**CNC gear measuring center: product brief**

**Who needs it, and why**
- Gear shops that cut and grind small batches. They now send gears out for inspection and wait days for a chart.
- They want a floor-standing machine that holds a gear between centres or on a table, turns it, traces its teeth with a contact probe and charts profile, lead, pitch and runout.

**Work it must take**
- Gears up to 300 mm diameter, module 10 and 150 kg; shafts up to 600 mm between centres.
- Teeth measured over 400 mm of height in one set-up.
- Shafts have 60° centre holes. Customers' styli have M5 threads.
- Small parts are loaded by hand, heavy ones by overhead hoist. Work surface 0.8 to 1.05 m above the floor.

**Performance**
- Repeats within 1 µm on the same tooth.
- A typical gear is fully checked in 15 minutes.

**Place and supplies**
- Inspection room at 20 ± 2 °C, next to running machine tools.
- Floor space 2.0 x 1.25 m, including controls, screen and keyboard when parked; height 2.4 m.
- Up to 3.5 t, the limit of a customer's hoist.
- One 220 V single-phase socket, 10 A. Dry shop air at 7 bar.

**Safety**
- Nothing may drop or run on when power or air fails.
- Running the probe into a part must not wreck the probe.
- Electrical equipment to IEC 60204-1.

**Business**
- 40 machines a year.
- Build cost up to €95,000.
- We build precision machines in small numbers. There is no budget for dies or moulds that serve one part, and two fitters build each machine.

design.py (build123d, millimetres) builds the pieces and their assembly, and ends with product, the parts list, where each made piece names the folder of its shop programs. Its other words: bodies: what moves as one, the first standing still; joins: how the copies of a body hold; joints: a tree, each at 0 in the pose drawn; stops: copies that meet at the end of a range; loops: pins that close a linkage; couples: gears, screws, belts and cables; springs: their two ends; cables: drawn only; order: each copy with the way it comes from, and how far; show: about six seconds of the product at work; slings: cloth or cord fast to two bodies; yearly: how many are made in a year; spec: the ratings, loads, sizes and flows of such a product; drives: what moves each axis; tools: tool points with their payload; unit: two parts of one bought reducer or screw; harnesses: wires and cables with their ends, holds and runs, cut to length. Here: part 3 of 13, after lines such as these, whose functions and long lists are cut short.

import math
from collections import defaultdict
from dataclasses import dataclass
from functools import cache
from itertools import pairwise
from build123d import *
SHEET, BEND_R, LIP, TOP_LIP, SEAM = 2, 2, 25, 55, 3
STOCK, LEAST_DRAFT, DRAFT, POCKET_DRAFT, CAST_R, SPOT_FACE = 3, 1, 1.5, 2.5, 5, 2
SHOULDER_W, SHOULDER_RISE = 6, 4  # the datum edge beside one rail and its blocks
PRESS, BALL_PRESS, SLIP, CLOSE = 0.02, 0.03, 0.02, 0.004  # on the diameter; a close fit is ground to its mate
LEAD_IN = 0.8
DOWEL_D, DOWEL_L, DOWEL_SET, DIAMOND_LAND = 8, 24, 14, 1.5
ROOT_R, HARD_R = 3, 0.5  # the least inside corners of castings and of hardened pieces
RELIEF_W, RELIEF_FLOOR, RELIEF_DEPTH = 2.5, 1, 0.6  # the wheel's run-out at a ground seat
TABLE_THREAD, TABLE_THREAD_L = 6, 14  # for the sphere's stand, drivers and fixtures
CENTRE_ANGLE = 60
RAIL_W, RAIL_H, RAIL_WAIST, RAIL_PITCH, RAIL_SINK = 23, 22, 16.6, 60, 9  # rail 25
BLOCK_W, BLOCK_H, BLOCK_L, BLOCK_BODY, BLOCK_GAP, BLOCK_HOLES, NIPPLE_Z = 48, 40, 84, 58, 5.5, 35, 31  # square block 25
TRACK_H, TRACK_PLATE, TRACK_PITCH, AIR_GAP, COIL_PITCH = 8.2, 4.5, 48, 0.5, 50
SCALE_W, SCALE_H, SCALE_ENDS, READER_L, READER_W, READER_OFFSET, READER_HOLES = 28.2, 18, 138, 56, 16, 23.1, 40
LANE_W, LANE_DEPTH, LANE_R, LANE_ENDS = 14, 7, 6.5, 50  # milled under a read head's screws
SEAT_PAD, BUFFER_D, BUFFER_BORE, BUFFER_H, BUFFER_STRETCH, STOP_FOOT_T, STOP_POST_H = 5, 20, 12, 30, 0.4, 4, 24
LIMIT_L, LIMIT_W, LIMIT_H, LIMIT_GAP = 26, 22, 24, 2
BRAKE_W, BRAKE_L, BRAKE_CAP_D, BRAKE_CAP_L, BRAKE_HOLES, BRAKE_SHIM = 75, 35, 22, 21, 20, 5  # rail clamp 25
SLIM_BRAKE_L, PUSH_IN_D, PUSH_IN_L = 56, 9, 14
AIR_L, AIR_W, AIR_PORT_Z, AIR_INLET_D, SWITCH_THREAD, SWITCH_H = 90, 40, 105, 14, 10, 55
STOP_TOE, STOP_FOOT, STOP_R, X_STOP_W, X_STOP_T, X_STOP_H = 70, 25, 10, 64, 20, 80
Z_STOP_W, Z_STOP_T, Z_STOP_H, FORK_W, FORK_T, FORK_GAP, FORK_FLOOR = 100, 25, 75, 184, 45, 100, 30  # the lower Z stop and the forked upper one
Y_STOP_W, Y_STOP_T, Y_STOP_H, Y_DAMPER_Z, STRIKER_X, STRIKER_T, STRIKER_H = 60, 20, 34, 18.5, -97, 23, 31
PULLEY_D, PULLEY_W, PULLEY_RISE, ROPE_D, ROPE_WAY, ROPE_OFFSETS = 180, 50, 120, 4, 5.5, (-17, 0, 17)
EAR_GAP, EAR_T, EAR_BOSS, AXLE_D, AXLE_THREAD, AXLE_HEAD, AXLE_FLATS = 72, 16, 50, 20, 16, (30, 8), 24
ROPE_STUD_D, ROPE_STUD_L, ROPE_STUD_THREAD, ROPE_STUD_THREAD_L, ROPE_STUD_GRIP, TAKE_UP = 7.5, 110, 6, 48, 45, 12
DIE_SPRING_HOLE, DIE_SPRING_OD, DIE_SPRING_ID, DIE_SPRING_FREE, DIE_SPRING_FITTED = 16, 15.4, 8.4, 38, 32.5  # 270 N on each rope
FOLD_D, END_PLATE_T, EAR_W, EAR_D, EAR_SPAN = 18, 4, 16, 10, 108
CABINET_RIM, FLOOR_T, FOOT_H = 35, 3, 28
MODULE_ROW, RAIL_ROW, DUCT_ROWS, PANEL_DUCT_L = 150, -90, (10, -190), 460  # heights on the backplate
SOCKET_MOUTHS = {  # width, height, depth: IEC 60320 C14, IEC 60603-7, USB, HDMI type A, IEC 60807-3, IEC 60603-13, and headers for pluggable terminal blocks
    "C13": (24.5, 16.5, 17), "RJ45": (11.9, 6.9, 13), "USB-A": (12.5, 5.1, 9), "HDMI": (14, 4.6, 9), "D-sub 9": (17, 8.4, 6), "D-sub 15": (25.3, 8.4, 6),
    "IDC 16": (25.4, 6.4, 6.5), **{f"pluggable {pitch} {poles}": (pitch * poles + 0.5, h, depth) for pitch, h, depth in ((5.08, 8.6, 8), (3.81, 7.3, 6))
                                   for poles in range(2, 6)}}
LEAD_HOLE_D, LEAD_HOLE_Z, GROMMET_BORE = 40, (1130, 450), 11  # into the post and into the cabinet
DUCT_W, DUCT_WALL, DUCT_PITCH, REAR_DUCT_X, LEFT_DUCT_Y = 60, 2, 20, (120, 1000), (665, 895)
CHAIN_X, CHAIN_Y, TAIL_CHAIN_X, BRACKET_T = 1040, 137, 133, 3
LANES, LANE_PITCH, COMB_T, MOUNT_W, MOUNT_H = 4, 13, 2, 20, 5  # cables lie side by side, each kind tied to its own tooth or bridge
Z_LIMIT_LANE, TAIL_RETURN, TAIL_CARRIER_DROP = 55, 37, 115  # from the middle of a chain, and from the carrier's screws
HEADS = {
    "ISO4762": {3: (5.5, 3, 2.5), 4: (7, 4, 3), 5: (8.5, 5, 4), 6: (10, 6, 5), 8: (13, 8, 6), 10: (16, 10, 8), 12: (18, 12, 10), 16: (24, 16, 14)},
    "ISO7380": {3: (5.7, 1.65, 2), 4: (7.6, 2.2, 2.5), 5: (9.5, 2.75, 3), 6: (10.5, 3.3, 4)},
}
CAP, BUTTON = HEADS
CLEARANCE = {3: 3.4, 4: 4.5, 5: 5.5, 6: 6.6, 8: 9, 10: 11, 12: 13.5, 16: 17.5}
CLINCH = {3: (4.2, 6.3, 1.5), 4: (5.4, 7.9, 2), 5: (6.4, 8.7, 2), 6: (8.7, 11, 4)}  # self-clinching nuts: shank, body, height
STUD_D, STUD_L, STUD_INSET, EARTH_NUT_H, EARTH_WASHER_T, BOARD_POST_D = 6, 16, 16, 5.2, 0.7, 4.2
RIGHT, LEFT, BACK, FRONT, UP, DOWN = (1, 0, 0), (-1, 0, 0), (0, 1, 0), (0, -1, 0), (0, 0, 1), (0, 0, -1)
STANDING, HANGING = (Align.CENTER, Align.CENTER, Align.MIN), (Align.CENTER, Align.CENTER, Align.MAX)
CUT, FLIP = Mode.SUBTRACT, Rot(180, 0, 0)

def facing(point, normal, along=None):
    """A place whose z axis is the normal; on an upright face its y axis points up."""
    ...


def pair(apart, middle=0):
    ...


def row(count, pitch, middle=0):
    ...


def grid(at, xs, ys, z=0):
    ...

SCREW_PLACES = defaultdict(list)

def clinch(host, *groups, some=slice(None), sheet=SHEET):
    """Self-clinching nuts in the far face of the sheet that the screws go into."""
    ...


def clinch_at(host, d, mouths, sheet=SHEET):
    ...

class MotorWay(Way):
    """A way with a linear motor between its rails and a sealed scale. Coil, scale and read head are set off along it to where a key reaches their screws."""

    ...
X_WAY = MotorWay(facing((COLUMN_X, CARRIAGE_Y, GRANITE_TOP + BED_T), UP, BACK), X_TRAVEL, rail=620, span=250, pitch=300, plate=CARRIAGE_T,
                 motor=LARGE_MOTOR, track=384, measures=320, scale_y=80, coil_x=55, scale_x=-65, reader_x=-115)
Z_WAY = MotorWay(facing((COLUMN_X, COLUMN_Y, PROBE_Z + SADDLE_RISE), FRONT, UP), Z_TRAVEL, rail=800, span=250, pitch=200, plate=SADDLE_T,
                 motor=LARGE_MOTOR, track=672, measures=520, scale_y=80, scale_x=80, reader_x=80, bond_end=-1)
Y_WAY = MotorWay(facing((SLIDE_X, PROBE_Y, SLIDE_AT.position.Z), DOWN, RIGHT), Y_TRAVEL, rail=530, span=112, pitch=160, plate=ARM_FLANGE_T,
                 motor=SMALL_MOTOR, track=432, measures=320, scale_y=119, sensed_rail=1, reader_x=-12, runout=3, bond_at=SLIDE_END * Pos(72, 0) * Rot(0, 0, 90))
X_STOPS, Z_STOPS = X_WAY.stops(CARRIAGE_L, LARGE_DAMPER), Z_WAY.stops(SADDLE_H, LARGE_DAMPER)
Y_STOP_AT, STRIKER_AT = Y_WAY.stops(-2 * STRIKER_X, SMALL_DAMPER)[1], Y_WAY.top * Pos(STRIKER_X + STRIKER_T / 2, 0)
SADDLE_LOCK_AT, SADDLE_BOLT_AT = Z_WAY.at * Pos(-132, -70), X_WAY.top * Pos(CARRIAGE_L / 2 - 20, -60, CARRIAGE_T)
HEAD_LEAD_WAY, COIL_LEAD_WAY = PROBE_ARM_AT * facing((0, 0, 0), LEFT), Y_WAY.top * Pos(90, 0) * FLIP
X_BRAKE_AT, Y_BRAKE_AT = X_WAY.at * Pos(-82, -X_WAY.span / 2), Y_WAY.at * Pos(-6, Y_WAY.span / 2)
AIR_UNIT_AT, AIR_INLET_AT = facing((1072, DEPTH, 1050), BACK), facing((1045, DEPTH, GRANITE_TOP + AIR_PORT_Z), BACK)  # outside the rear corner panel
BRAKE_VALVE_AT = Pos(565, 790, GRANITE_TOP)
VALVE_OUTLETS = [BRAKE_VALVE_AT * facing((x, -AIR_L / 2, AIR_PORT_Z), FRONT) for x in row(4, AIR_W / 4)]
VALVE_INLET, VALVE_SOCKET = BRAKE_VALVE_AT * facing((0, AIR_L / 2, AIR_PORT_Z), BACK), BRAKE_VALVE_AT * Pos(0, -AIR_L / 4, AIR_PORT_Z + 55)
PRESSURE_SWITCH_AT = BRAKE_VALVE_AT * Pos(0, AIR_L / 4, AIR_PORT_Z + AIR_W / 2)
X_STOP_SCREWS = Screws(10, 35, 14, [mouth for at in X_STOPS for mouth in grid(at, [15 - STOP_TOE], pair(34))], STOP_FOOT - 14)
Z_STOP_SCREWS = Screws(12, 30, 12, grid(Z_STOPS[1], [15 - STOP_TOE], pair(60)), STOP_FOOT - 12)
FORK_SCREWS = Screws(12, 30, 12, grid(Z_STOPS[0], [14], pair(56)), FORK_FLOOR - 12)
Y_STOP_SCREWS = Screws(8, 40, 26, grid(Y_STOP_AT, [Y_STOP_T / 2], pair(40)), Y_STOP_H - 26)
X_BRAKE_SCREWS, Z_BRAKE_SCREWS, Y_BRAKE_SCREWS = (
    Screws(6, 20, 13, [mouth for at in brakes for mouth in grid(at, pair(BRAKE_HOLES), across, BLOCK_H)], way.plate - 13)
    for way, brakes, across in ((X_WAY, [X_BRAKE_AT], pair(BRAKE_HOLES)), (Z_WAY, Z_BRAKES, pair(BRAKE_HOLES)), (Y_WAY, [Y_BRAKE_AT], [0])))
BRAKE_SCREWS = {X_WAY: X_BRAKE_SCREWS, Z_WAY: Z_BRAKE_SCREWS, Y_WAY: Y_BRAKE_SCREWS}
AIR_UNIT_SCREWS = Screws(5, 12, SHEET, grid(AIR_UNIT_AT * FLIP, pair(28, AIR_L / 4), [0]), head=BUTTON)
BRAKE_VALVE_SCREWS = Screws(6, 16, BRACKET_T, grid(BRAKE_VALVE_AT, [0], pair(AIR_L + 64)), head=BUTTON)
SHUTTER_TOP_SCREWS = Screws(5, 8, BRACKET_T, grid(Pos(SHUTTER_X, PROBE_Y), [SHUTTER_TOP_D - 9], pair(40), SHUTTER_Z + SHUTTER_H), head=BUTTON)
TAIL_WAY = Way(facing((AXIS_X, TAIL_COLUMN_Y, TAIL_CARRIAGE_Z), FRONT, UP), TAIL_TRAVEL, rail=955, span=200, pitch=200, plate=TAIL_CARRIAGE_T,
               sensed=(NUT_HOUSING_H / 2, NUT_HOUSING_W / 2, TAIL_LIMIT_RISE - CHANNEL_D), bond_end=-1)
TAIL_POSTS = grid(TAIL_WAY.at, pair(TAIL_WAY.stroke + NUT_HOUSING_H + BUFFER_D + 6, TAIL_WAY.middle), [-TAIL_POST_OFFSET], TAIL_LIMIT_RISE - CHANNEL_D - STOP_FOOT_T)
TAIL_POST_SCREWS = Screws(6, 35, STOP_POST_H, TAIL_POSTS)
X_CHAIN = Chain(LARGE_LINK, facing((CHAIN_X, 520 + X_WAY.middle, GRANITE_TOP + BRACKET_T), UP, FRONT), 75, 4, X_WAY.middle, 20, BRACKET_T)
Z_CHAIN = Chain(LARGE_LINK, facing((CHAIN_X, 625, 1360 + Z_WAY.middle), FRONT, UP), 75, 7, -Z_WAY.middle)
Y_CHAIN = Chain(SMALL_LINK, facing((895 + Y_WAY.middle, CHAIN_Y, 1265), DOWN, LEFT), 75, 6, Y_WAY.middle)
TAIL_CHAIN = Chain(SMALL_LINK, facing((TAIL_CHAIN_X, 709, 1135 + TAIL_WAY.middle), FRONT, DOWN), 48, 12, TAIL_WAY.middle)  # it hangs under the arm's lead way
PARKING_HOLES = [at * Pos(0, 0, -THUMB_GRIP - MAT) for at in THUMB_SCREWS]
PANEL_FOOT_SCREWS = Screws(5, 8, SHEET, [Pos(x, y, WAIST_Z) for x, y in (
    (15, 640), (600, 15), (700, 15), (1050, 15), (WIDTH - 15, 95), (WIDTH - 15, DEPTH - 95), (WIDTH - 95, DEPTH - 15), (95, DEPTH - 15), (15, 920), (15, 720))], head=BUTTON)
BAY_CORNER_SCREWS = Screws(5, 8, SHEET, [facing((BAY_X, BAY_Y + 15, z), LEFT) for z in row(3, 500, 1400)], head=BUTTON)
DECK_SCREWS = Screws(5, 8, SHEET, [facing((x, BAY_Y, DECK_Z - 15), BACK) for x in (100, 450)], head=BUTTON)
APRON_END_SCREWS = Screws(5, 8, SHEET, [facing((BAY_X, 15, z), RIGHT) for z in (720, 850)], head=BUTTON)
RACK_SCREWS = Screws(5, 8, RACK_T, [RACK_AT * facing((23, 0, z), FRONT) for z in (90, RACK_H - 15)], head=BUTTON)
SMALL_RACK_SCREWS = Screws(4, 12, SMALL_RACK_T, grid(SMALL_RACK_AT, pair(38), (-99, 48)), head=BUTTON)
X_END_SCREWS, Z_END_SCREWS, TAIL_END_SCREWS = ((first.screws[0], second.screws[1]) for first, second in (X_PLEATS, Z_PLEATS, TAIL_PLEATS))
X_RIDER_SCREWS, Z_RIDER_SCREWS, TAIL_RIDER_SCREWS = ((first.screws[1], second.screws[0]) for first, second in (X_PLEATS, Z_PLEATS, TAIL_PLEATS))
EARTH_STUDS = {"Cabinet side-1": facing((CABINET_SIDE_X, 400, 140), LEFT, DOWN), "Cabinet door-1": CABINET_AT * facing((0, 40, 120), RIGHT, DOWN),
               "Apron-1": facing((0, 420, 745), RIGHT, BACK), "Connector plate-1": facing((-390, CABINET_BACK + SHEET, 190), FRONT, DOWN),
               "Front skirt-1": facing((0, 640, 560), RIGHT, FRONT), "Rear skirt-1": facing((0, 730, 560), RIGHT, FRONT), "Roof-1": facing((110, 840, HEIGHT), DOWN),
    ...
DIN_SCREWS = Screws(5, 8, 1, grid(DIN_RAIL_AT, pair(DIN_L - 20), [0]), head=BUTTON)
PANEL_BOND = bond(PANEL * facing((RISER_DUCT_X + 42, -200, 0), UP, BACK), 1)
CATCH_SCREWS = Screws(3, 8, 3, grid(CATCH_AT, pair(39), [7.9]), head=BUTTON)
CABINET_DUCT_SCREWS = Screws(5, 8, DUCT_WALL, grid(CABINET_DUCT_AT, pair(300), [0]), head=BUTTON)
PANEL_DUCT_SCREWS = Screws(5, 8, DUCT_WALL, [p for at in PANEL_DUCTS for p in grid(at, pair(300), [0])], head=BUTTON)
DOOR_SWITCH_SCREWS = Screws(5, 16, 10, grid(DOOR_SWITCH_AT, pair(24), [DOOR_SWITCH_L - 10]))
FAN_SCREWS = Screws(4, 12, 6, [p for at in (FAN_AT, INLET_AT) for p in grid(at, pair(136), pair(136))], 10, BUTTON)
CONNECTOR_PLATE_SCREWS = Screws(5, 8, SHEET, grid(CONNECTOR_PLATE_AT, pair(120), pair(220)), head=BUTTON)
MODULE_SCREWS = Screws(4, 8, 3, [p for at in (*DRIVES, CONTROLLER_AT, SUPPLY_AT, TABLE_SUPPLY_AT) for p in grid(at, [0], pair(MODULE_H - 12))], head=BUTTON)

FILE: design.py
# Sheet brackets have a slot on each side of a tie; those of the Z bracket hold the four lanes and the lead of the upper limit switch
RISER_TIES, LIMIT_TIES = grid(Z_CHAIN.at, (-470, -325), [0]), grid(Z_CHAIN.at, (130, -190), [Z_LIMIT_LANE])
CARRIER_TIES, TAIL_TIES = X_CHAIN.carrier * Pos(0, -53.5, BRACKET_T), grid(TAIL_CHAIN.at, (30, 310), [-TAIL_RETURN])
WING_TIES, HOSE_TIE = Y_CHAIN.carrier * Pos(-66, 48, BRACKET_T) * Rot(0, 0, 115), Y_CHAIN.carrier * Pos(-26, 48, BRACKET_T)
# Fingers are broken out of a duct where cables leave it: the side, and from where to where along it
REAR_DUCT_GAPS, CABINET_DUCT_GAPS = [(-1, (-45, -15)), (-1, (35, 45)), (-1, (275, 345))], [(-1, (-195, 35))]
PANEL_DUCT_GAPS = [(-1, (35, 215))], [(1, (-225, -55)), (1, (35, 215))], [(1, pair(DUCT_W + 4, y - DUCT_ROWS[0])) for y in DUCT_ROWS]
# Screw clamps and tabs on the backs of the panel devices
TWO_CLAMPS, INLET_CLAMPS, JOYSTICK_CLAMPS = ((-5, 0), (5, 0)), ((-6, -3), (6, -3), (0, 6)), tuple((x, 0) for x in row(4, 5))
ROCKER_TABS, SWITCH_TABS, METER_CLAMPS = tuple(row(3, 9)), pair(14), [facing((x, 25, -28), BACK) for x in pair(5)]

# Threads in sheet
clinch("Front skirt-1", PANEL_FOOT_SCREWS, some=slice(5))
clinch("Rear skirt-1", PANEL_FOOT_SCREWS, some=slice(5, None))
clinch("Apron-1", APRON_END_SCREWS)
clinch("Deck plate-1", DECK_SCREWS)
clinch("Probe wall-1", BAY_CORNER_SCREWS)
clinch("Tailstock wall-1", RACK_SCREWS, SMALL_RACK_SCREWS)
clinch("Shutter frame-1", *X_RIDER_SCREWS, *Z_END_SCREWS, SHUTTER_TOP_SCREWS)
clinch("X bellows end-1", X_END_SCREWS[0])
clinch("X bellows end-2", X_END_SCREWS[1])
clinch("Tailstock bellows end-1", TAIL_END_SCREWS[1])
clinch("Tailstock bellows end-2", TAIL_END_SCREWS[0])
clinch("Cabinet shell-1", FAN_SCREWS, CONNECTOR_PLATE_SCREWS)
clinch("Cabinet side-1", CABINET_DUCT_SCREWS)
clinch("Catch bracket-1", CATCH_SCREWS)
clinch("Cabinet floor-1", DOOR_SWITCH_SCREWS, sheet=FLOOR_T)
clinch("Backplate-1", MODULE_SCREWS, DIN_SCREWS, PANEL_DUCT_SCREWS, sheet=FLOOR_T)
clinch("Z chain bracket-1", Z_CHAIN.screws, sheet=BRACKET_T)
clinch("Y chain bracket-1", Y_CHAIN.screws, sheet=BRACKET_T)
clinch("Tailstock chain bracket-1", TAIL_CHAIN.screws, sheet=BRACKET_T)
clinch("X chain carrier-1", X_CHAIN.moving_screws, sheet=BRACKET_T)
clinch("Z chain carrier-1", Z_CHAIN.moving_screws, sheet=BRACKET_T)
clinch("Y chain carrier-1", Y_CHAIN.moving_screws, sheet=BRACKET_T)
clinch("Tailstock chain carrier-1", TAIL_CHAIN.moving_screws, sheet=BRACKET_T)
clinch_at("Deck plate-1", TABLE_THREAD, PARKING_HOLES)
clinch("Backplate-1", PANEL_BOND, sheet=FLOOR_T)


# ---------------------------------------------------------------- Features
def block(xs, ys, zs, mode=Mode.ADD):
    with Locations((xs[0], ys[0], zs[0])):
        Box(xs[1] - xs[0], ys[1] - ys[0], zs[1] - zs[0], align=Align.MIN, mode=mode)


def disc(d, zs, at=(Pos(),), mode=Mode.ADD):
    with Locations(*[place * Pos(0, 0, zs[0]) for place in at]):
        Cylinder(d / 2, zs[1] - zs[0], align=STANDING, mode=mode)


def slab(w, h, zs, r, at=(Pos(),), mode=Mode.ADD):
    """A rectangle with round corners, extruded at each place."""
    with BuildSketch(*[Plane(place * Pos(0, 0, zs[0])) for place in at]) as outline:
        RectangleRounded(w, h, r)
    extrude(outline.sketch, zs[1] - zs[0], mode=mode)


def prism(points, zs, plane=Plane.XY, r=0, mode=Mode.ADD):
    """A polygon, extruded. R rounds every corner; a third number in a point rounds that one."""
    corners = [tuple(p) for p in points] if isinstance(points[0], tuple) else [(p.X, p.Y) for p in points]
    with BuildSketch(plane.offset(zs[0])) as outline:
        Polygon(*[corner[:2] for corner in corners], align=None)
        if r:
            fillet(outline.vertices(), r)
        for u, v, radius in (corner for corner in corners if len(corner) == 3):
            fillet(outline.vertices().sort_by_distance((u, v))[0], radius)
    extrude(outline.sketch, zs[1] - zs[0], dir=plane.z_dir, mode=mode)


def mirrored(half):
    """A whole outline from its right half."""
    return [*half, *((-u, *rest) for u, *rest in half[::-1])]


def drafted(w, h, zs, r, at=(Pos(),), draft=DRAFT, mode=Mode.ADD):
    """As slab, but narrowing from the first z to the second."""
    with BuildSketch(*[Plane(place * Pos(0, 0, zs[0])) for place in at]) as outline:
        RectangleRounded(w, h, r)
    extrude(outline.sketch, zs[1] - zs[0], taper=draft, mode=mode)


def cells(w, h, depth, at, r=12):
    """Cast pockets under the places, w by h at the floor, with draft and a round floor edge."""
    with BuildPart() as room:
        drafted(w, h, (-depth, 3 * STOCK), r, draft=-POCKET_DRAFT)
        fillet(room.edges().group_by(Axis.Z)[0], CAST_R)
    with Locations(*at):
        add(room.part, mode=CUT)


def cored(w, h, zs, at):
    """A room inside a casting, with all its edges round."""
    with BuildPart() as room:
        slab(w, h, zs, 12)
        fillet(room.edges().filter_by(Plane.XY), 8)
    with Locations(*at):
        add(room.part, mode=CUT)


def pads(w, h, height, at, stock):
    """Raised seats whose faces lie at the places."""
    slab(w, h, (-height, stock), 4, at)


def turned(*points, mode=Mode.ADD):
    """A profile of (diameter, z), revolved about z; a third number in a point rounds that corner."""
    with BuildSketch(Plane.XZ) as profile:
        Polygon(*[(d / 2, z) for d, z, *_ in points], align=None)
        for d, z, radius in (corner for corner in points if len(corner) == 3):
            fillet(profile.vertices().sort_by_distance((d / 2, z))[0], radius)
    revolve(profile.sketch, Axis.Z, mode=mode)


def lead_ins(d, mouths):
    with Locations(*mouths):
        Cone(d / 2, d / 2 + LEAD_IN, LEAD_IN, align=HANGING, mode=CUT)


def relief_grooves(reliefs):
    for groove in reliefs:
        root = groove.d - 2 * groove.side * RELIEF_DEPTH
        turned((groove.d, groove.z), (root, groove.z, HARD_R), (root, groove.z + groove.way * RELIEF_FLOOR, HARD_R),
               (groove.d, groove.z + groove.way * RELIEF_W), mode=CUT)


def hexagon(across_flats, zs, mode=Mode.ADD):
    with BuildSketch(Plane.XY.offset(zs[0])) as outline:
        RegularPolygon(across_flats / 2, 6, major_radius=False)
    extrude(outline.sketch, zs[1] - zs[0], mode=mode)


def seen_from(at, places):
    return [at.inverse() * place for place in places]


def clearance_holes(at, *groups):
    for screws in groups:
        mouths = seen_from(at, screws.mouths)
        disc(CLEARANCE[screws.d], (0, screws.grip), mouths, CUT)
        if screws.sink:
            disc(screws.sink_d, (screws.grip, screws.grip + screws.sink), mouths, CUT)


def slotted_holes(at, screws, length):
    """Slots along each mouth's x axis."""
    with BuildSketch(*map(Plane, seen_from(at, screws.mouths))) as slots:
        SlotOverall(length, CLEARANCE[screws.d])
    extrude(slots.sketch, screws.grip, mode=CUT)


def round_sinks(piece, at, screws):
    """Rounds the floor edges of upright counterbores in a piece that is hardened."""
    floor = (at.inverse() * screws.mouths[0] * Pos(0, 0, screws.grip)).position.Z
    rims = piece.edges().filter_by(GeomType.CIRCLE).filter_by_position(Axis.Z, *pair(HARD_R, floor))
    fillet(rims.filter_by(lambda edge: math.isclose(2 * edge.radius, screws.sink_d)), HARD_R)


def tapped_holes(at, *groups):
    for screws in groups:
        disc(screws.d, (-thread_depth(screws), 0), seen_from(at, screws.mouths), CUT)


def clinch_holes(at, *groups, sheet=SHEET):
    for screws in groups:
        disc(CLINCH[screws.d][0], (-sheet, 0), seen_from(at, screws.mouths), CUT)


def stud_hole(at, host):
    disc(STUD_D, (0, SHEET), seen_from(at, [EARTH_STUDS[host]]), CUT)


def socket_mouths(face, sockets):
    for socket in sockets.values():
        w, h, depth = SOCKET_MOUTHS[socket.kind]
        slab(w, h, (-depth, 0), 0.5, [face * socket.at], CUT)
        if socket.kind == "RJ45":  # for the latch
            slab(6.2, 6, (-depth, 0), 0.5, [face * socket.at * Pos(0, -h / 2)], CUT)
        if socket.kind == "C13":
            slab(2, 4, (-depth, -2), 0.5, [face * socket.at * Pos(x, y) for x, y in ((-7, -2), (0, 2), (7, -2))])


def tie_slots(at, ties, lanes=1):
    """In a bracket's sheet, on both sides of each lane."""
    slab(8, 4, (-BRACKET_T, 0), 1.5, [slot for tie in seen_from(at, ties) for slot in grid(tie, [0], row(lanes + 1, LANE_PITCH))], CUT)


def thread_depth(screws):
    return math.ceil(screws.length - screws.grip + screws.d / 4)


def dowel_holes(at, dowels, pressed):
    if pressed:
        disc(DOWEL_D - PRESS / 2, (-DOWEL_SET - 1, 0), seen_from(at, dowels.mouths), CUT)
    else:
        disc(DOWEL_D + SLIP, (0, DOWEL_SET + 1), seen_from(at, dowels.mouths), CUT)


def stop_pad(at, width, thickness):
    return at * Pos((thickness - STOP_TOE) / 2 - 5, 0), STOP_TOE + thickness - 10, width + 2


STOP_PADS = {X_WAY: [stop_pad(at, X_STOP_W, X_STOP_T) for at in X_STOPS],
             Z_WAY: [(Z_STOPS[0] * Pos(FORK_T / 2, 0), FORK_T + 2, FORK_W + 2), stop_pad(Z_STOPS[1], Z_STOP_W, Z_STOP_T), (SADDLE_LOCK_AT, 24, 24)],
             Y_WAY: [(Y_STOP_AT * Pos(Y_STOP_T / 2, 0), Y_STOP_T + 2, Y_STOP_W + 2)], TAIL_WAY: [(at, LIMIT_L + 2, LIMIT_W + 2) for at in TAIL_POSTS]}
STOP_SCREWS = {X_WAY: [X_STOP_SCREWS], Z_WAY: [FORK_SCREWS, Z_STOP_SCREWS], Y_WAY: [Y_STOP_SCREWS], TAIL_WAY: [TAIL_POST_SCREWS]}


def way_pads(way):
    """The seats that a way needs on its fixed member, each as (place, length, width)."""
    seats = [(place, way.seat, RAIL_W + 2 * SHOULDER_W) for place in way.rails] + STOP_PADS[way]
    seats += [(place * Pos(0, -LIMIT_GAP / 2), LIMIT_L + 2, LIMIT_W + LIMIT_GAP + 2) for place in way.limits]
    if isinstance(way, MotorWay):
        seats += [(way.track_at, way.track + 4, way.motor.track_w + 4), (way.scale_at, way.measures + SCALE_ENDS, SCALE_W)]
    return seats


def way_screws(way):
    return [way.rail_screws, *STOP_SCREWS[way], way.limit_screws, way.bond, *([way.track_screws, way.scale_screws] if isinstance(way, MotorWay) else [])]


def rider_screws(way):
    return [way.block_screws, *([way.coil_screws, way.spacer_screws, BRAKE_SCREWS[way]] if isinstance(way, MotorWay) else [])]


def way_seats(at, way, stock):
    """The pads of a way, and the datum shoulder beside its first rail."""
    for place, length, width in way_pads(way):
        with Locations(at.inverse() * place * Pos(0, 0, stock)):
            Box(length, width, SEAT_PAD + stock, align=HANGING)
    with Locations(at.inverse() * way.rails[0] * Pos(0, (stock - RAIL_W - SHOULDER_W) / 2)):
        Box(way.seat, SHOULDER_W + stock, SHOULDER_RISE + stock, align=STANDING)


def reader_lane(at, way):
    """Milled in one set-up with the seats, so that the heads of the read head's screws run 3 clear of it."""
    slab(way.lane, LANE_W, (0, LANE_DEPTH), LANE_R, seen_from(at, [way.lane_at]), CUT)


def block_shoulder(at, way, xs, stock=0, width=SHOULDER_W):
    """The datum edge on a way's moving member, beside the blocks of the first rail."""
    with Locations(at.inverse() * way.top * Pos(sum(xs) / 2, (stock - way.span - BLOCK_W - width) / 2)):
        Box(xs[1] - xs[0], width + stock, SHOULDER_RISE + stock, align=HANGING)


def turn_at(a, b, c):
    """The angle, in radians, by which a line turns left at b."""
    u, v = Vector(b) - Vector(a), Vector(c) - Vector(b)
    return math.atan2(u.cross(v).Z, u.dot(v))


def left_of(a, b):
    return Vector(UP).cross(Vector(b) - Vector(a)).normalized()


def folded(points, zs, plane=Plane.XY, thickness=SHEET):
    """Sheet that follows the points, with the metal to their left and an inside radius of one thickness at each corner."""
    face = [Vector(p) for p in points]
    normals = [left_of(a, b) for a, b in zip(face, face[1:])]
    back = [p + (m + n) * (thickness / (1 + m.dot(n))) for p, m, n in zip(face, normals[:1] + normals, normals + normals[-1:])]
    with BuildSketch(plane.offset(zs[0])) as section:
        Polygon(*face, *back[::-1], align=None)
        for k in range(1, len(face) - 1):
            outer, inner = (face[k], back[k]) if turn_at(*face[k - 1:k + 2]) > 0 else (back[k], face[k])
            fillet(section.vertices().sort_by_distance(inner)[0], thickness)
            fillet(section.vertices().sort_by_distance(outer)[0], 2 * thickness)
    extrude(section.sketch, zs[1] - zs[0], dir=plane.z_dir)


def flange(a, b, outward, toward, width, mitres=(0, 0), grown=0):
    """A square flange on the edge a to b of a sheet's outer face. Outward leads off the edge, toward along the flange; mitres draw its tip in."""
    a, b, outward, toward, bend = Vector(a), Vector(b), Vector(outward), Vector(toward), BEND_R + SHEET
    along, length = (b - a).normalized(), (b - a).length
    with BuildSketch(Plane(a + toward * bend, x_dir=outward, z_dir=toward.cross(outward))) as knee:
        Circle(bend)
        Circle(BEND_R, mode=CUT)
        Rectangle(bend, bend, align=Align.MIN, mode=Mode.INTERSECT)
    extrude(knee.sketch, length, dir=along)
    with BuildSketch(Plane(a + outward * BEND_R, x_dir=along, z_dir=along.cross(toward))) as leg:
        Polygon((-grown, bend), (length + grown, bend), (length + grown - mitres[1], width), (mitres[0] - grown, width), align=None)
    extrude(leg.sketch, SHEET, dir=outward)


def wall(points, height, sides, top=LIP, bottom=LIP):
    """An upright folded panel; the sides listed have mitred lips turned inward at the top and the bottom."""
    bend = BEND_R + SHEET
    folded(points, (bend, height - bend))
    turns = [0, *(math.tan(turn_at(*points[k - 1:k + 2]) / 2) for k in range(1, len(points) - 1)), 0]
    for k in sides:
        a, b = Vector(points[k]), Vector(points[k + 1])
        along = (b - a).normalized()
        start, end = a + along * (bend * abs(turns[k]) + 1), b - along * (bend * abs(turns[k + 1]) + 1)
        for z, outward, width in ((height - bend, UP, top), (bend, DOWN, bottom)):
            mitres = [max(turns[corner], 0) * (width - bend) * (side in sides) for corner, side in ((k, k - 1), (k + 1, k + 1))]
            flange(start + Vector(0, 0, z), end + Vector(0, 0, z), outward, left_of(a, b), width, mitres)


def pan(points, depths):
    """A flat sheet with its outer face on z = 0; each side that has a depth is folded down."""
    bend, corners = BEND_R + SHEET, []
    normals = [left_of(a, b) for a, b in zip(points, points[1:] + points[:1])]
    for k, point in enumerate(points):
        corners.append(Vector(point) + normals[k - 1] * bend * bool(depths[k - 1]) + normals[k] * bend * bool(depths[k]))
    prism(corners, (-SHEET, 0))
    for a, b, inward, depth in zip(corners, corners[1:] + corners[:1], normals, depths):
        if depth:
            flange(a, b, -inward, DOWN, depth, grown=BEND_R - 0.2)


def on_wall(plane_normal, u, z):
    """A place on a wall through the piece's origin, u along it."""
    return facing((0, u, z) if plane_normal[0] else (u, 0, z), plane_normal)


def cone_height(d):
    return round(d / 2 / math.tan(math.radians(CENTRE_ANGLE / 2)), 2)


# ---------------------------------------------------------------- Standard parts
@cache
def make_screw(head, d, length):
    head_d, head_h, key = HEADS[head][d]
    crown = [(head_d, 0.9 * head_h), (0.9 * head_d, head_h)] if head == CAP else [(head_d, 0.15 * head_h), (0.9 * head_d, 0.4 * head_h), (0.46 * head_d, head_h)]
    with BuildPart() as screw:
        turned((0, -length), (d - 1, -length), (d, 0.5 - length), (d, 0), (head_d, 0), *crown, (0, head_h))
        hexagon(key, (0.45 * head_h, head_h), CUT)
    return screw.part


def screws_of(head, d, length):
    return [place * make_screw(head, d, length) for place in SCREW_PLACES[head, d, length]]


@cache
def make_set_screw(d, length):
    with BuildPart() as screw:
        turned((0, -length), (d - 1, -length), (d, 0.5 - length), (d, 0), (0, 0))
        hexagon(d / 2, (-0.6 * d, 0), CUT)
    return screw.part


@cache
def make_nut(d, across_flats, height):
    with BuildPart() as nut:
        hexagon(across_flats, (0, height))
        turned((d, 0), (across_flats, 0), (1.16 * across_flats, height / 10), (1.16 * across_flats, 0.9 * height), (across_flats, height), (d, height), mode=Mode.INTERSECT)
    return nut.part


@cache
def make_toothed_nut():
    with BuildPart() as nut:
        turned((STUD_D + 0.4, 0), (11, 0), (11, EARTH_WASHER_T), (STUD_D + 0.4, EARTH_WASHER_T))
        with Locations((0, 0, EARTH_WASHER_T)):
            add(make_nut(STUD_D, 10, EARTH_NUT_H))
    return nut.part


@cache
def make_rope_nut():
    with BuildPart() as nut:
        add(make_nut(ROPE_STUD_THREAD, 10, 7.3))
        turned((ROPE_STUD_THREAD, 0), (14.2, 0), (14.2, 1.1), (10, 2), (ROPE_STUD_THREAD, 2))
    return nut.part

@cache
def make_rope_stud():
    floor = ROPE_STUD_L - ROPE_STUD_GRIP
    with BuildPart() as stud:
        turned((0, 0), (ROPE_STUD_THREAD - 1, 0), (ROPE_STUD_THREAD, 0.5), (ROPE_STUD_THREAD, ROPE_STUD_THREAD_L), (ROPE_STUD_D, ROPE_STUD_THREAD_L + 1),
               (ROPE_STUD_D, ROPE_STUD_L), (ROPE_D, ROPE_STUD_L), (ROPE_D, floor), (0, floor))
        for xs in ((3, ROPE_STUD_D), (-ROPE_STUD_D, -3)):  # spanner flats
            block(xs, pair(ROPE_STUD_D), (floor + 12, floor + 22), CUT)
    return stud.part


@cache
def make_die_spring_spring():
    coils = int(DIE_SPRING_FITTED / (0.22 * DIE_SPRING_HOLE))
    with BuildPart() as spring:
        Cylinder(DIE_SPRING_OD / 2, DIE_SPRING_FITTED, align=(Align.CENTER, Align.CENTER, Align.MIN))
        Cylinder(DIE_SPRING_ID / 2, DIE_SPRING_FITTED, align=(Align.CENTER, Align.CENTER, Align.MIN), mode=Mode.SUBTRACT)
        with BuildSketch(Plane.XZ):  # the gaps between the coils, shown as grooves
            with Locations(*[(DIE_SPRING_OD / 2, DIE_SPRING_FITTED * k / coils) for k in range(1, coils)]):
                Rectangle(0.3 * (DIE_SPRING_OD - DIE_SPRING_ID), 0.35 * DIE_SPRING_FITTED / coils)
        revolve(axis=Axis.Z, mode=Mode.SUBTRACT)
    return spring.part


def make_axle_nut():
    with BuildPart() as nut:
        add(make_nut(AXLE_THREAD, 24, 14.8))
        turned((AXLE_THREAD, 14.8), (22.6, 14.8), (19.2, 19.6), (AXLE_THREAD, 19.6))  # the collar with the nylon ring
    return nut.part


@cache
def make_clinch_nut(d):
    shank, body, height = CLINCH[d]
    with BuildPart() as nut:
        turned((d, -0.9), (shank, -0.9), (shank, 0), (body, 0), (body, height), (d, height))
    return nut.part


@cache
def make_clinch_stud():
    with BuildPart() as stud:
        disc(STUD_D, (0, STUD_L))
        chamfer(stud.edges().sort_by(Axis.Z)[-1], 0.6)
    return stud.part


@cache
def make_ball(d):
    with BuildPart() as ball:
        Sphere(d / 2)
    return ball.part


@cache
def make_ring(bore, outside, width):
    """Bearing rings, spacers and washers."""
    with BuildPart() as ring:
        turned((bore, 0), (outside, 0), (outside, width), (bore, width))
    return ring.part


@cache
def make_pin(d, length):
    """Dowels and magnets."""
    with BuildPart() as pin:
        disc(d, (0, length))
        chamfer(pin.edges().filter_by(GeomType.CIRCLE), 0.3)
    return pin.part


@cache
def make_diamond_pin():
    """Its head is relieved along x, toward the round pin, and bears on two lands."""
    with BuildPart() as pin:
        prism(mirrored([(DIAMOND_LAND / 2, -DOWEL_D / 2), (0.4 * DOWEL_D, 0), (DIAMOND_LAND / 2, DOWEL_D / 2)]), (DOWEL_SET, DOWEL_L))
        block(pair(2 * DOWEL_D), pair(2 * DOWEL_D), (0, DOWEL_SET))
        add(make_pin(DOWEL_D, DOWEL_L), mode=Mode.INTERSECT)
    return pin.part


@cache
def make_slotted_nut(d, outside, width):
    with BuildPart() as nut:
        turned((d, -width), (outside, -width), (outside, 0), (d, 0))
        with PolarLocations(outside / 2, 4):
            Box(outside / 12, outside / 8, width, align=HANGING, mode=CUT)
    return nut.part


def rail_section(length, play=0, mode=Mode.ADD):
    w, waist = RAIL_W / 2 + play, RAIL_WAIST / 2 + play
    half = [(w, 0), (w, 10), (waist, 12.8), (waist, 15), (w, 17.6), (w, RAIL_H - 1 + play), (w - 1, RAIL_H + play)]
    prism(half + [(-y, z) for y, z in half[::-1]], pair(length), Plane.YZ, mode=mode)


@cache
def make_rail(length):
    with BuildPart() as rail:
        rail_section(length)
        with Locations(*grid(Pos(), row(length // RAIL_PITCH + 1, RAIL_PITCH), [0], RAIL_H)):
            CounterBoreHole(3.5, 5.5, RAIL_SINK)
    return rail.part


@cache
def make_guide_block():
    with BuildPart() as carriage:
        block(pair(BLOCK_BODY), pair(BLOCK_W), (BLOCK_GAP, BLOCK_H))
        block(pair(BLOCK_L), pair(BLOCK_W - 2), (BLOCK_GAP, BLOCK_H - 2))  # end caps with wipers
        rail_section(BLOCK_L, 0.05, CUT)
        disc(6, (-8, 0), grid(Pos(), pair(BLOCK_HOLES), pair(BLOCK_HOLES), BLOCK_H), CUT)
        disc(6, (-8, 0), seen_from(X_WAY.blocks[0], X_WAY.nipples[:1]), CUT)
        disc(3, (RAIL_H, NIPPLE_Z), [Pos(BLOCK_L / 2 - 8, 0)], CUT)  # grease way to the rail
    return carriage.part


BRAKE_PORT, SLIM_BRAKE_PORT = facing((0, -BRAKE_W / 2, BLOCK_H / 2), FRONT), facing((SLIM_BRAKE_L / 2 + 7, 0, NIPPLE_Z), BACK)


@cache
def make_rail_clamp():
    """Springs in its two caps wedge the jaws onto the rail; air on the pistons lets go. A shim brings it to the blocks' height."""
    with BuildPart() as clamp:
        block(pair(BRAKE_L), pair(BRAKE_W), (BLOCK_GAP, BLOCK_H - BRAKE_SHIM))
        block(pair(BRAKE_L), pair(BLOCK_W - 2), (BLOCK_H - BRAKE_SHIM, BLOCK_H))
        disc(BRAKE_CAP_D, (0, BRAKE_CAP_L), [facing((BRAKE_L / 2, y, BLOCK_H / 2), RIGHT) for y in pair(BRAKE_W - BRAKE_CAP_D - 3)])
        disc(PUSH_IN_D, (0, PUSH_IN_L), [BRAKE_PORT])  # push-in 4
        rail_section(BRAKE_L, 0.05, CUT)
        tapped_holes(X_BRAKE_AT, X_BRAKE_SCREWS)
    return clamp.part


def make_slim_rail_clamp():
    """As wide as a block, with an elbow for its air on one end."""
    with BuildPart() as clamp:
        block(pair(SLIM_BRAKE_L), pair(BLOCK_W), (BLOCK_GAP, BLOCK_H))
        block((SLIM_BRAKE_L / 2, SLIM_BRAKE_L / 2 + 12), pair(10), pair(10, NIPPLE_Z))
        disc(PUSH_IN_D, (0, PUSH_IN_L), [SLIM_BRAKE_PORT])  # push-in 4
        rail_section(SLIM_BRAKE_L, 0.05, CUT)
        tapped_holes(Y_BRAKE_AT, Y_BRAKE_SCREWS)
    return clamp.part


AIR_OUTLET = facing((AIR_L / 2 + 8, 0, AIR_W / 2), FRONT)


def make_air_unit():
    """From the shop's line: lockable dump valve, then filter regulator with its bowl and gauge."""
    valve, regulator = (facing((x, 0, AIR_W / 2), BACK) for x in pair(AIR_L / 2))
    with BuildPart() as unit:
        slab(AIR_L, AIR_W, (0, AIR_W), 3)
        disc(28, (0, 38), [valve])
        slab(8, 30, (38, 52), 2, [valve])
        disc(7, pair(8), [valve * facing((0, 8, 45), RIGHT)], CUT)  # for a padlock
        for d, zs in ((30, (0, 65)), (34, (-75, 0)), (12, (-90, 0))):
            disc(d, zs, [regulator])
        disc(36, (AIR_W, AIR_W + 18), [Pos(AIR_L / 4, 0)])
        disc(AIR_INLET_D, pair(AIR_L + 2 * PUSH_IN_L + 2), [facing((0, 0, AIR_W / 2), RIGHT)])
        disc(12, (0, 20), [AIR_OUTLET])  # push-in 6
        disc(8, (0, PUSH_IN_L + 1), [facing((-AIR_L / 2, 0, AIR_W / 2), LEFT)], CUT)  # push-in 8
        tapped_holes(AIR_UNIT_AT, AIR_UNIT_SCREWS)
    return unit.part


def make_brake_valve():
    """A solenoid valve on a manifold with a foot bracket: a port for the pressure switch before it, and an outlet for each brake after it."""
    with BuildPart() as valve:
        slab(AIR_W + 2 * BRACKET_T, AIR_L + 84, (0, BRACKET_T), 4)
        block((-AIR_W / 2 - BRACKET_T, -AIR_W / 2), pair(AIR_L), (0, AIR_PORT_Z))
        block(pair(AIR_W), pair(AIR_L), pair(AIR_W, AIR_PORT_Z))
        slab(22, 30, (AIR_PORT_Z, AIR_PORT_Z + 55), 2, [Pos(0, -AIR_L / 4)])
        disc(PUSH_IN_D, (0, PUSH_IN_L), seen_from(BRAKE_VALVE_AT, VALVE_OUTLETS))  # push-in 4
        disc(12, (0, PUSH_IN_L), seen_from(BRAKE_VALVE_AT, [VALVE_INLET]))  # push-in 6
        disc(8, (-7, 0), seen_from(BRAKE_VALVE_AT, [VALVE_SOCKET]), CUT)  # M8 socket, IEC 61076-2-104
        disc(SWITCH_THREAD, (-10, 0), seen_from(BRAKE_VALVE_AT, [PRESSURE_SWITCH_AT]), CUT)
        clearance_holes(BRAKE_VALVE_AT, BRAKE_VALVE_SCREWS)
    return valve.part


def make_pressure_switch():
    with BuildPart() as switch:
        turned((0, -8), (SWITCH_THREAD, -8), (SWITCH_THREAD, 0), (22, 0), (22, SWITCH_H - 15), (10, SWITCH_H), (0, SWITCH_H))
        hexagon(24, (0, 20))
    return switch.part


def make_air_inlet():
    with BuildPart() as union:
        disc(AIR_INLET_D, (-22, 12))
        hexagon(17, (0, 5))
        disc(6, (-22, 12), mode=CUT)  # push-in 6
    return union.part


def make_magnet_track(way):
    with BuildPart() as track:
        block(pair(way.track), pair(way.motor.track_w), (0, TRACK_PLATE))
        with Locations(*grid(Pos(), row(way.track // 12, 12), [0], TRACK_PLATE)):
            Box(9, way.motor.track_holes - 12, TRACK_H - TRACK_PLATE, align=STANDING)
        clearance_holes(way.track_at, way.track_screws)
    return track.part


def make_motor_coil(way):
    with BuildPart() as coil:
        slab(way.motor.coil_l, way.motor.coil_w, (TRACK_H + AIR_GAP, BLOCK_H), 2)
        if way is Y_WAY:  # an angled outlet leads its cable down through the arm's flange
            slab(26, 12, (0, 14), 2, seen_from(way.coil_at, [COIL_LEAD_WAY * Pos(-7, 0)]))
        tapped_holes(way.coil_at, way.coil_screws)
    return coil.part


def make_scale(way):
    with BuildPart() as housing:
        block(pair(way.measures + SCALE_ENDS), pair(SCALE_W), (0, SCALE_H))
        chamfer(housing.edges().filter_by(Axis.X).group_by(Axis.Z)[-1], 2)
        block(pair(way.measures + 28), (-SCALE_W / 2, -7), pair(3, SCALE_H / 2), CUT)  # slot between the sealing lips
        clearance_holes(way.scale_at, way.scale_screws)
    return housing.part


@cache
def make_read_head():
    with BuildPart() as head:
        block(pair(READER_L), pair(READER_W, -READER_OFFSET), (0, SCALE_H))
        block(pair(22.4), (-READER_OFFSET, -8.1), pair(2.4, SCALE_H / 2))  # the blade into the housing
        disc(CLEARANCE[4], (0, SCALE_H), grid(Pos(), pair(READER_HOLES), [-READER_OFFSET]), CUT)
    return head.part


@cache
def make_read_head_spacer():
    with BuildPart() as spacer:
        block(pair(READER_L), pair(READER_W), (0, BLOCK_H - SCALE_H))
        tapped_holes(X_WAY.reader_at * Pos(0, 0, SCALE_H), X_WAY.reader_screws, X_WAY.spacer_screws)
    return spacer.part


@cache
def make_stop_post():
    """It stands beside the lead screw, and takes the stalled gear motor's 1700 N on the buffer that is drawn over it."""
    stem = BUFFER_BORE + BUFFER_STRETCH
    with BuildPart() as post:
        turned((CLEARANCE[6], 0), (BUFFER_D, 0), (BUFFER_D, STOP_FOOT_T), (stem, STOP_FOOT_T, 1), (stem, STOP_POST_H - 1), (stem - 1, STOP_POST_H),
               (CLEARANCE[6], STOP_POST_H))
    return post.part


@cache
def make_limit_switch():
    with BuildPart() as switch:
        slab(LIMIT_L, LIMIT_W, (0, LIMIT_H), 2)
        clearance_holes(X_WAY.limits[0], X_WAY.limit_screws)
    return switch.part


def make_bellows(cover):
    steps, run = 2 * cover.folds, cover.length - 2 * END_PLATE_T
    zigzag = [((FOLD_D - 1.5) * (k % 2) - FOLD_D / 2, END_PLATE_T + run * k / steps) for k in range(steps + 1)]
    with BuildPart() as bellows:
        prism(zigzag + [(y + 1.5, z) for y, z in zigzag[::-1]], pair(cover.width), Plane.YZ)
        for zs in ((0, END_PLATE_T), (cover.length - END_PLATE_T, cover.length)):
            block(pair(cover.plate), pair(FOLD_D), zs)
            slab(EAR_W, 2 * EAR_D, zs, 3, grid(Pos(), cover.ears, [FOLD_D / 2]))
        clearance_holes(cover.at, *cover.screws)
    return bellows.part


def link_place(chain, along):
    """The place on a chain's middle line so far from its fixed pivot, z toward the inside of the loop."""
    turn = min(max((along - chain.run) / chain.radius, 0), math.pi)
    return Pos(chain.run, 0, chain.height / 2) * Rot(0, -math.degrees(turn), 0) * Pos(along - chain.run - turn * chain.radius, 0, -chain.radius)


def make_drag_chain(chain):
    link, middle, length = chain.link, chain.height / 2, chain.length
    count = round(length / link.pitch)
    with BuildPart() as links:
        for high, wide, mode in ((link.h, link.w, Mode.ADD), (link.inside_h, link.inside_w, CUT)):
            with BuildSketch(Plane.XZ) as band:
                with Locations((chain.run, middle)):
                    Circle(chain.radius + high / 2)
                    Circle(chain.radius - high / 2, mode=CUT)
                    Rectangle(chain.height, chain.height, align=(Align.MIN, Align.CENTER), mode=Mode.INTERSECT)
                for start, z in zip((0, chain.ahead), pair(2 * chain.radius, middle)):
                    with Locations((chain.run, z)):
                        Rectangle(chain.run - start + link.bracket, high, align=(Align.MAX, Align.CENTER))
            extrude(band.sketch, wide / 2, both=True, mode=mode)
        with Locations(*[link_place(chain, length * (k + 0.5) / count) for k in range(count)]):  # between the cross bars
            Box(0.55 * link.pitch, link.inside_w, 1.5 * link.h, mode=CUT)
        pivots = [link_place(chain, length * k / count) for k in range(count + 1)]
        disc(link.h / 2, (-1, 0), [at * facing((0, side * link.w / 2, 0), (0, side, 0)) for at in pivots for side in (-1, 1)], CUT)
        for end in (link_place(chain, -link.bracket / 2), link_place(chain, length + link.bracket / 2)):
            with Locations(end):  # the end brackets are open
                Box(link.bracket, link.inside_w, link.h, align=STANDING, mode=CUT)
            disc(CLEARANCE[link.thread], (-link.h / 2, 0), grid(end, [0], chain.holes), CUT)
    return links.part


@cache
def make_chain_comb(chain):
    """The strain relief in an end bracket: its teeth lift the cables over the screw heads, to the chain's middle line."""
    link = chain.link
    with BuildPart() as comb:
        block((3 - link.tie, link.thread + 2), pair(link.inside_w - 1), (0, COMB_T))
        for y in link.lanes:
            prism([(3 - link.tie, 0), (link.comb_h - link.tie + 1, 0), (link.comb_h - link.tie, link.comb_h), (-4 - link.tie, link.comb_h), (-4 - link.tie, link.comb_h - 3),
                   (-3 - link.tie, link.comb_h - COMB_T), (3 - link.tie, link.comb_h - COMB_T)], pair(4, y), Plane.XZ)
        disc(CLEARANCE[link.thread], (0, COMB_T), grid(Pos(), [0], chain.holes), CUT)
    return comb.part


@cache
def make_tie_mount(lanes=1):
    with BuildPart() as mount:
        slab(MOUNT_W, MOUNT_W + (lanes - 1) * LANE_PITCH, (0, 1.5), 2)
        for y in row(lanes, LANE_PITCH):
            block(pair(10), pair(8, y), (0, MOUNT_H))
            block(pair(5.5), pair(8, y), (1.5, 3.5), CUT)
    return mount.part


@cache
def make_split_grommet():
    """Its two halves close round the cables once their plugs have passed the bushing, and are pushed into it."""
    seat = LEAD_HOLE_D - 4
    with BuildPart() as grommet:
        turned((GROMMET_BORE + 4, -8), (seat - 1, -8), (seat, -6), (seat, 2), (seat + 5, 2), (seat + 4, 4), (GROMMET_BORE + 2, 4), (GROMMET_BORE, 2), (GROMMET_BORE, -2))
    return grommet.part


def make_duct(at, length, screws, gaps=()):
    with BuildPart() as duct:
        prism(mirrored([(DUCT_W / 2, 0), (DUCT_W / 2, DUCT_W), (DUCT_W / 2 - DUCT_WALL, DUCT_W), (DUCT_W / 2 - DUCT_WALL, DUCT_WALL)]), pair(length), Plane.YZ)
        for y in pair(DUCT_W):
            block(pair(length), pair(1.2, y), (DUCT_W - 6.1, DUCT_W - 3.9), CUT)  # the lid's hooks snap in here
        with Locations(*grid(Pos(), row(length // DUCT_PITCH, DUCT_PITCH), [0], 12)):
            Box(8, DUCT_W, DUCT_W, align=STANDING, mode=CUT)
        for side, (first, last) in gaps:
            fingers = [x for x in row(length // DUCT_PITCH + 1, DUCT_PITCH) if first <= x <= last]
            block((fingers[0] - DUCT_PITCH / 2, fingers[-1] + DUCT_PITCH / 2), pair(2 * DUCT_WALL, side * DUCT_W / 2), (12, DUCT_W), CUT)
        clearance_holes(at, screws)
    return duct.part


@cache
def make_duct_lid(length):
    side = DUCT_W / 2
    with BuildPart() as lid:
        prism(mirrored([(side + 1.2, DUCT_W + 1.2), (side + 1.2, DUCT_W - 6), (side, DUCT_W - 6), (side - 0.5, DUCT_W - 4), (side, DUCT_W - 4), (side, DUCT_W)]),
              pair(length), Plane.YZ)
    return lid.part


# ---------------------------------------------------------------- Units as sold
CROSSED_ROLLER_BEARING_BOLTED_D = 115  # bore
CROSSED_ROLLER_BEARING_BOLTED_OD = 240  # outer diameter
CROSSED_ROLLER_BEARING_BOLTED_B = 28  # width
CROSSED_ROLLER_BEARING_BOLTED_PITCH = 178  # rollers' circle
CROSSED_ROLLER_BEARING_BOLTED_ROLLER = 11.2  # roller diameter, about
CROSSED_ROLLER_BEARING_BOLTED_N = 12  # holes in each ring
CROSSED_ROLLER_BEARING_BOLTED_PCI = 139  # inner ring's holes' circle
CROSSED_ROLLER_BEARING_BOLTED_TH = 8  # inner ring's thread, right through
CROSSED_ROLLER_BEARING_BOLTED_PCO = 217  # outer ring's holes' circle
CROSSED_ROLLER_BEARING_BOLTED_HOLE = 9  # outer ring's screw hole
CROSSED_ROLLER_BEARING_BOLTED_HEAD = 14  # counterbore diameter
CROSSED_ROLLER_BEARING_BOLTED_SINK = 8.6  # counterbore depth


def make_crossed_roller_bearing_bolted_outer_ring():
    p, h, c = CROSSED_ROLLER_BEARING_BOLTED_PITCH / 2, CROSSED_ROLLER_BEARING_BOLTED_ROLLER * 0.707, CROSSED_ROLLER_BEARING_BOLTED_B / 2
    with BuildPart() as ring:
        with BuildSketch(Plane.XZ):
            with BuildLine():  # the V is the rollers' track
                Polyline((p + 0.25, 0), (CROSSED_ROLLER_BEARING_BOLTED_OD / 2, 0), (CROSSED_ROLLER_BEARING_BOLTED_OD / 2, CROSSED_ROLLER_BEARING_BOLTED_B),
                         (p + 0.25, CROSSED_ROLLER_BEARING_BOLTED_B), (p + 0.25, c + h), (p + 0.25 + h, c), (p + 0.25, c - h), close=True)
            make_face()
        revolve(axis=Axis.Z)
        chamfer(ring.edges().filter_by(GeomType.CIRCLE).group_by(SortBy.RADIUS)[-1], CROSSED_ROLLER_BEARING_BOLTED_B * 0.05)
        with Locations((0, 0, CROSSED_ROLLER_BEARING_BOLTED_B)):
            with PolarLocations(CROSSED_ROLLER_BEARING_BOLTED_PCO / 2, CROSSED_ROLLER_BEARING_BOLTED_N):
                CounterBoreHole(CROSSED_ROLLER_BEARING_BOLTED_HOLE / 2, CROSSED_ROLLER_BEARING_BOLTED_HEAD / 2, CROSSED_ROLLER_BEARING_BOLTED_SINK)
    return ring.part


def make_crossed_roller_bearing_bolted_inner_ring():
    p, h, c = CROSSED_ROLLER_BEARING_BOLTED_PITCH / 2, CROSSED_ROLLER_BEARING_BOLTED_ROLLER * 0.707, CROSSED_ROLLER_BEARING_BOLTED_B / 2
    with BuildPart() as ring:
        with BuildSketch(Plane.XZ):
            with BuildLine():  # the row of crossed rollers is drawn as one ridge on this ring
                Polyline((CROSSED_ROLLER_BEARING_BOLTED_D / 2, 0), (p - 0.25, 0), (p - 0.25, c - h), (p, c - h), (p + h, c), (p, c + h), (p - 0.25, c + h),
                         (p - 0.25, CROSSED_ROLLER_BEARING_BOLTED_B), (CROSSED_ROLLER_BEARING_BOLTED_D / 2, CROSSED_ROLLER_BEARING_BOLTED_B), close=True)
            make_face()
        revolve(axis=Axis.Z)
        chamfer(ring.edges().filter_by(GeomType.CIRCLE).group_by(SortBy.RADIUS)[0], CROSSED_ROLLER_BEARING_BOLTED_B * 0.05)
        with PolarLocations(CROSSED_ROLLER_BEARING_BOLTED_PCI / 2, CROSSED_ROLLER_BEARING_BOLTED_N):
            Cylinder(CROSSED_ROLLER_BEARING_BOLTED_TH / 2, 2 * CROSSED_ROLLER_BEARING_BOLTED_B, mode=Mode.SUBTRACT)  # tapped through
    return ring.part


FRAMELESS_MOTOR_OD = 115  # stator's outer diameter
FRAMELESS_MOTOR_STACK = 50  # length of the lamination stack
FRAMELESS_MOTOR_LEN = 63.0  # stator's length over both end windings
FRAMELESS_MOTOR_GAP_D = 87  # stator's inner diameter
FRAMELESS_MOTOR_GAP = 0.6  # air gap between rotor and stator
FRAMELESS_MOTOR_BORE = 72  # rotor's bore
FRAMELESS_MOTOR_RIM = 2.8  # bare rim on the stack's end faces, outside the windings
FRAMELESS_MOTOR_SLOTS = 24  # stator slots
FRAMELESS_MOTOR_POLES = 28  # rotor poles
FRAMELESS_MOTOR_HALL = 3  # Hall sensors, hung from a board over the upper windings down to the rotor's magnets; 0 if none
FRAMELESS_MOTOR_BOARD = 2.5  # height that the sensor board adds at +z
FRAMELESS_MOTOR_WIRE = 2.6  # phase lead's outer diameter


def make_frameless_motor_stack():
    with BuildPart() as stack:
        with Locations((0, 0, FRAMELESS_MOTOR_STACK / 2)):
            Cylinder(FRAMELESS_MOTOR_OD / 2, FRAMELESS_MOTOR_STACK)
            Cylinder(FRAMELESS_MOTOR_GAP_D / 2, FRAMELESS_MOTOR_STACK, mode=Mode.SUBTRACT)
        with Locations((0, 0, FRAMELESS_MOTOR_STACK / 2)):
            with PolarLocations(FRAMELESS_MOTOR_GAP_D / 2, FRAMELESS_MOTOR_SLOTS):
                Box(2.4, 1.2, FRAMELESS_MOTOR_STACK, mode=Mode.SUBTRACT)  # slot mouths between the teeth
    return stack.part


def make_frameless_motor_windings():
    tall = (FRAMELESS_MOTOR_LEN - FRAMELESS_MOTOR_STACK) / 2
    outer, inner = FRAMELESS_MOTOR_OD / 2 - FRAMELESS_MOTOR_RIM, FRAMELESS_MOTOR_GAP_D / 2 + 1.3
    with BuildPart() as windings:
        for z in (-tall / 2, FRAMELESS_MOTOR_STACK + tall / 2):
            with Locations((0, 0, z)):
                Cylinder(outer, tall)
                Cylinder(inner, tall, mode=Mode.SUBTRACT)
        ends = windings.edges().filter_by(GeomType.CIRCLE).group_by(Axis.Z)
        chamfer(ends[0] + ends[-1], tall * 0.3)
        for z in (-tall, FRAMELESS_MOTOR_STACK + tall):
            with Locations((0, 0, z)):
                with PolarLocations((outer + inner) / 2, FRAMELESS_MOTOR_SLOTS):
                    Box(outer - inner + 2, 0.5 + FRAMELESS_MOTOR_OD / 150, tall * 1.5, mode=Mode.SUBTRACT)  # between the coils
    return windings.part


def make_frameless_motor_rotor():
    outer = FRAMELESS_MOTOR_GAP_D / 2 - FRAMELESS_MOTOR_GAP
    with BuildPart() as rotor:
        with Locations((0, 0, FRAMELESS_MOTOR_STACK / 2)):
            Cylinder(outer, FRAMELESS_MOTOR_STACK + 4)  # the magnets stand 2 mm out at each end
            Cylinder(FRAMELESS_MOTOR_BORE / 2, FRAMELESS_MOTOR_STACK + 4, mode=Mode.SUBTRACT)
            with PolarLocations(outer, FRAMELESS_MOTOR_POLES):
                Box((outer - FRAMELESS_MOTOR_BORE / 2) * 1.1, 0.5, FRAMELESS_MOTOR_STACK + 4, mode=Mode.SUBTRACT)  # between the magnets
    return rotor.part
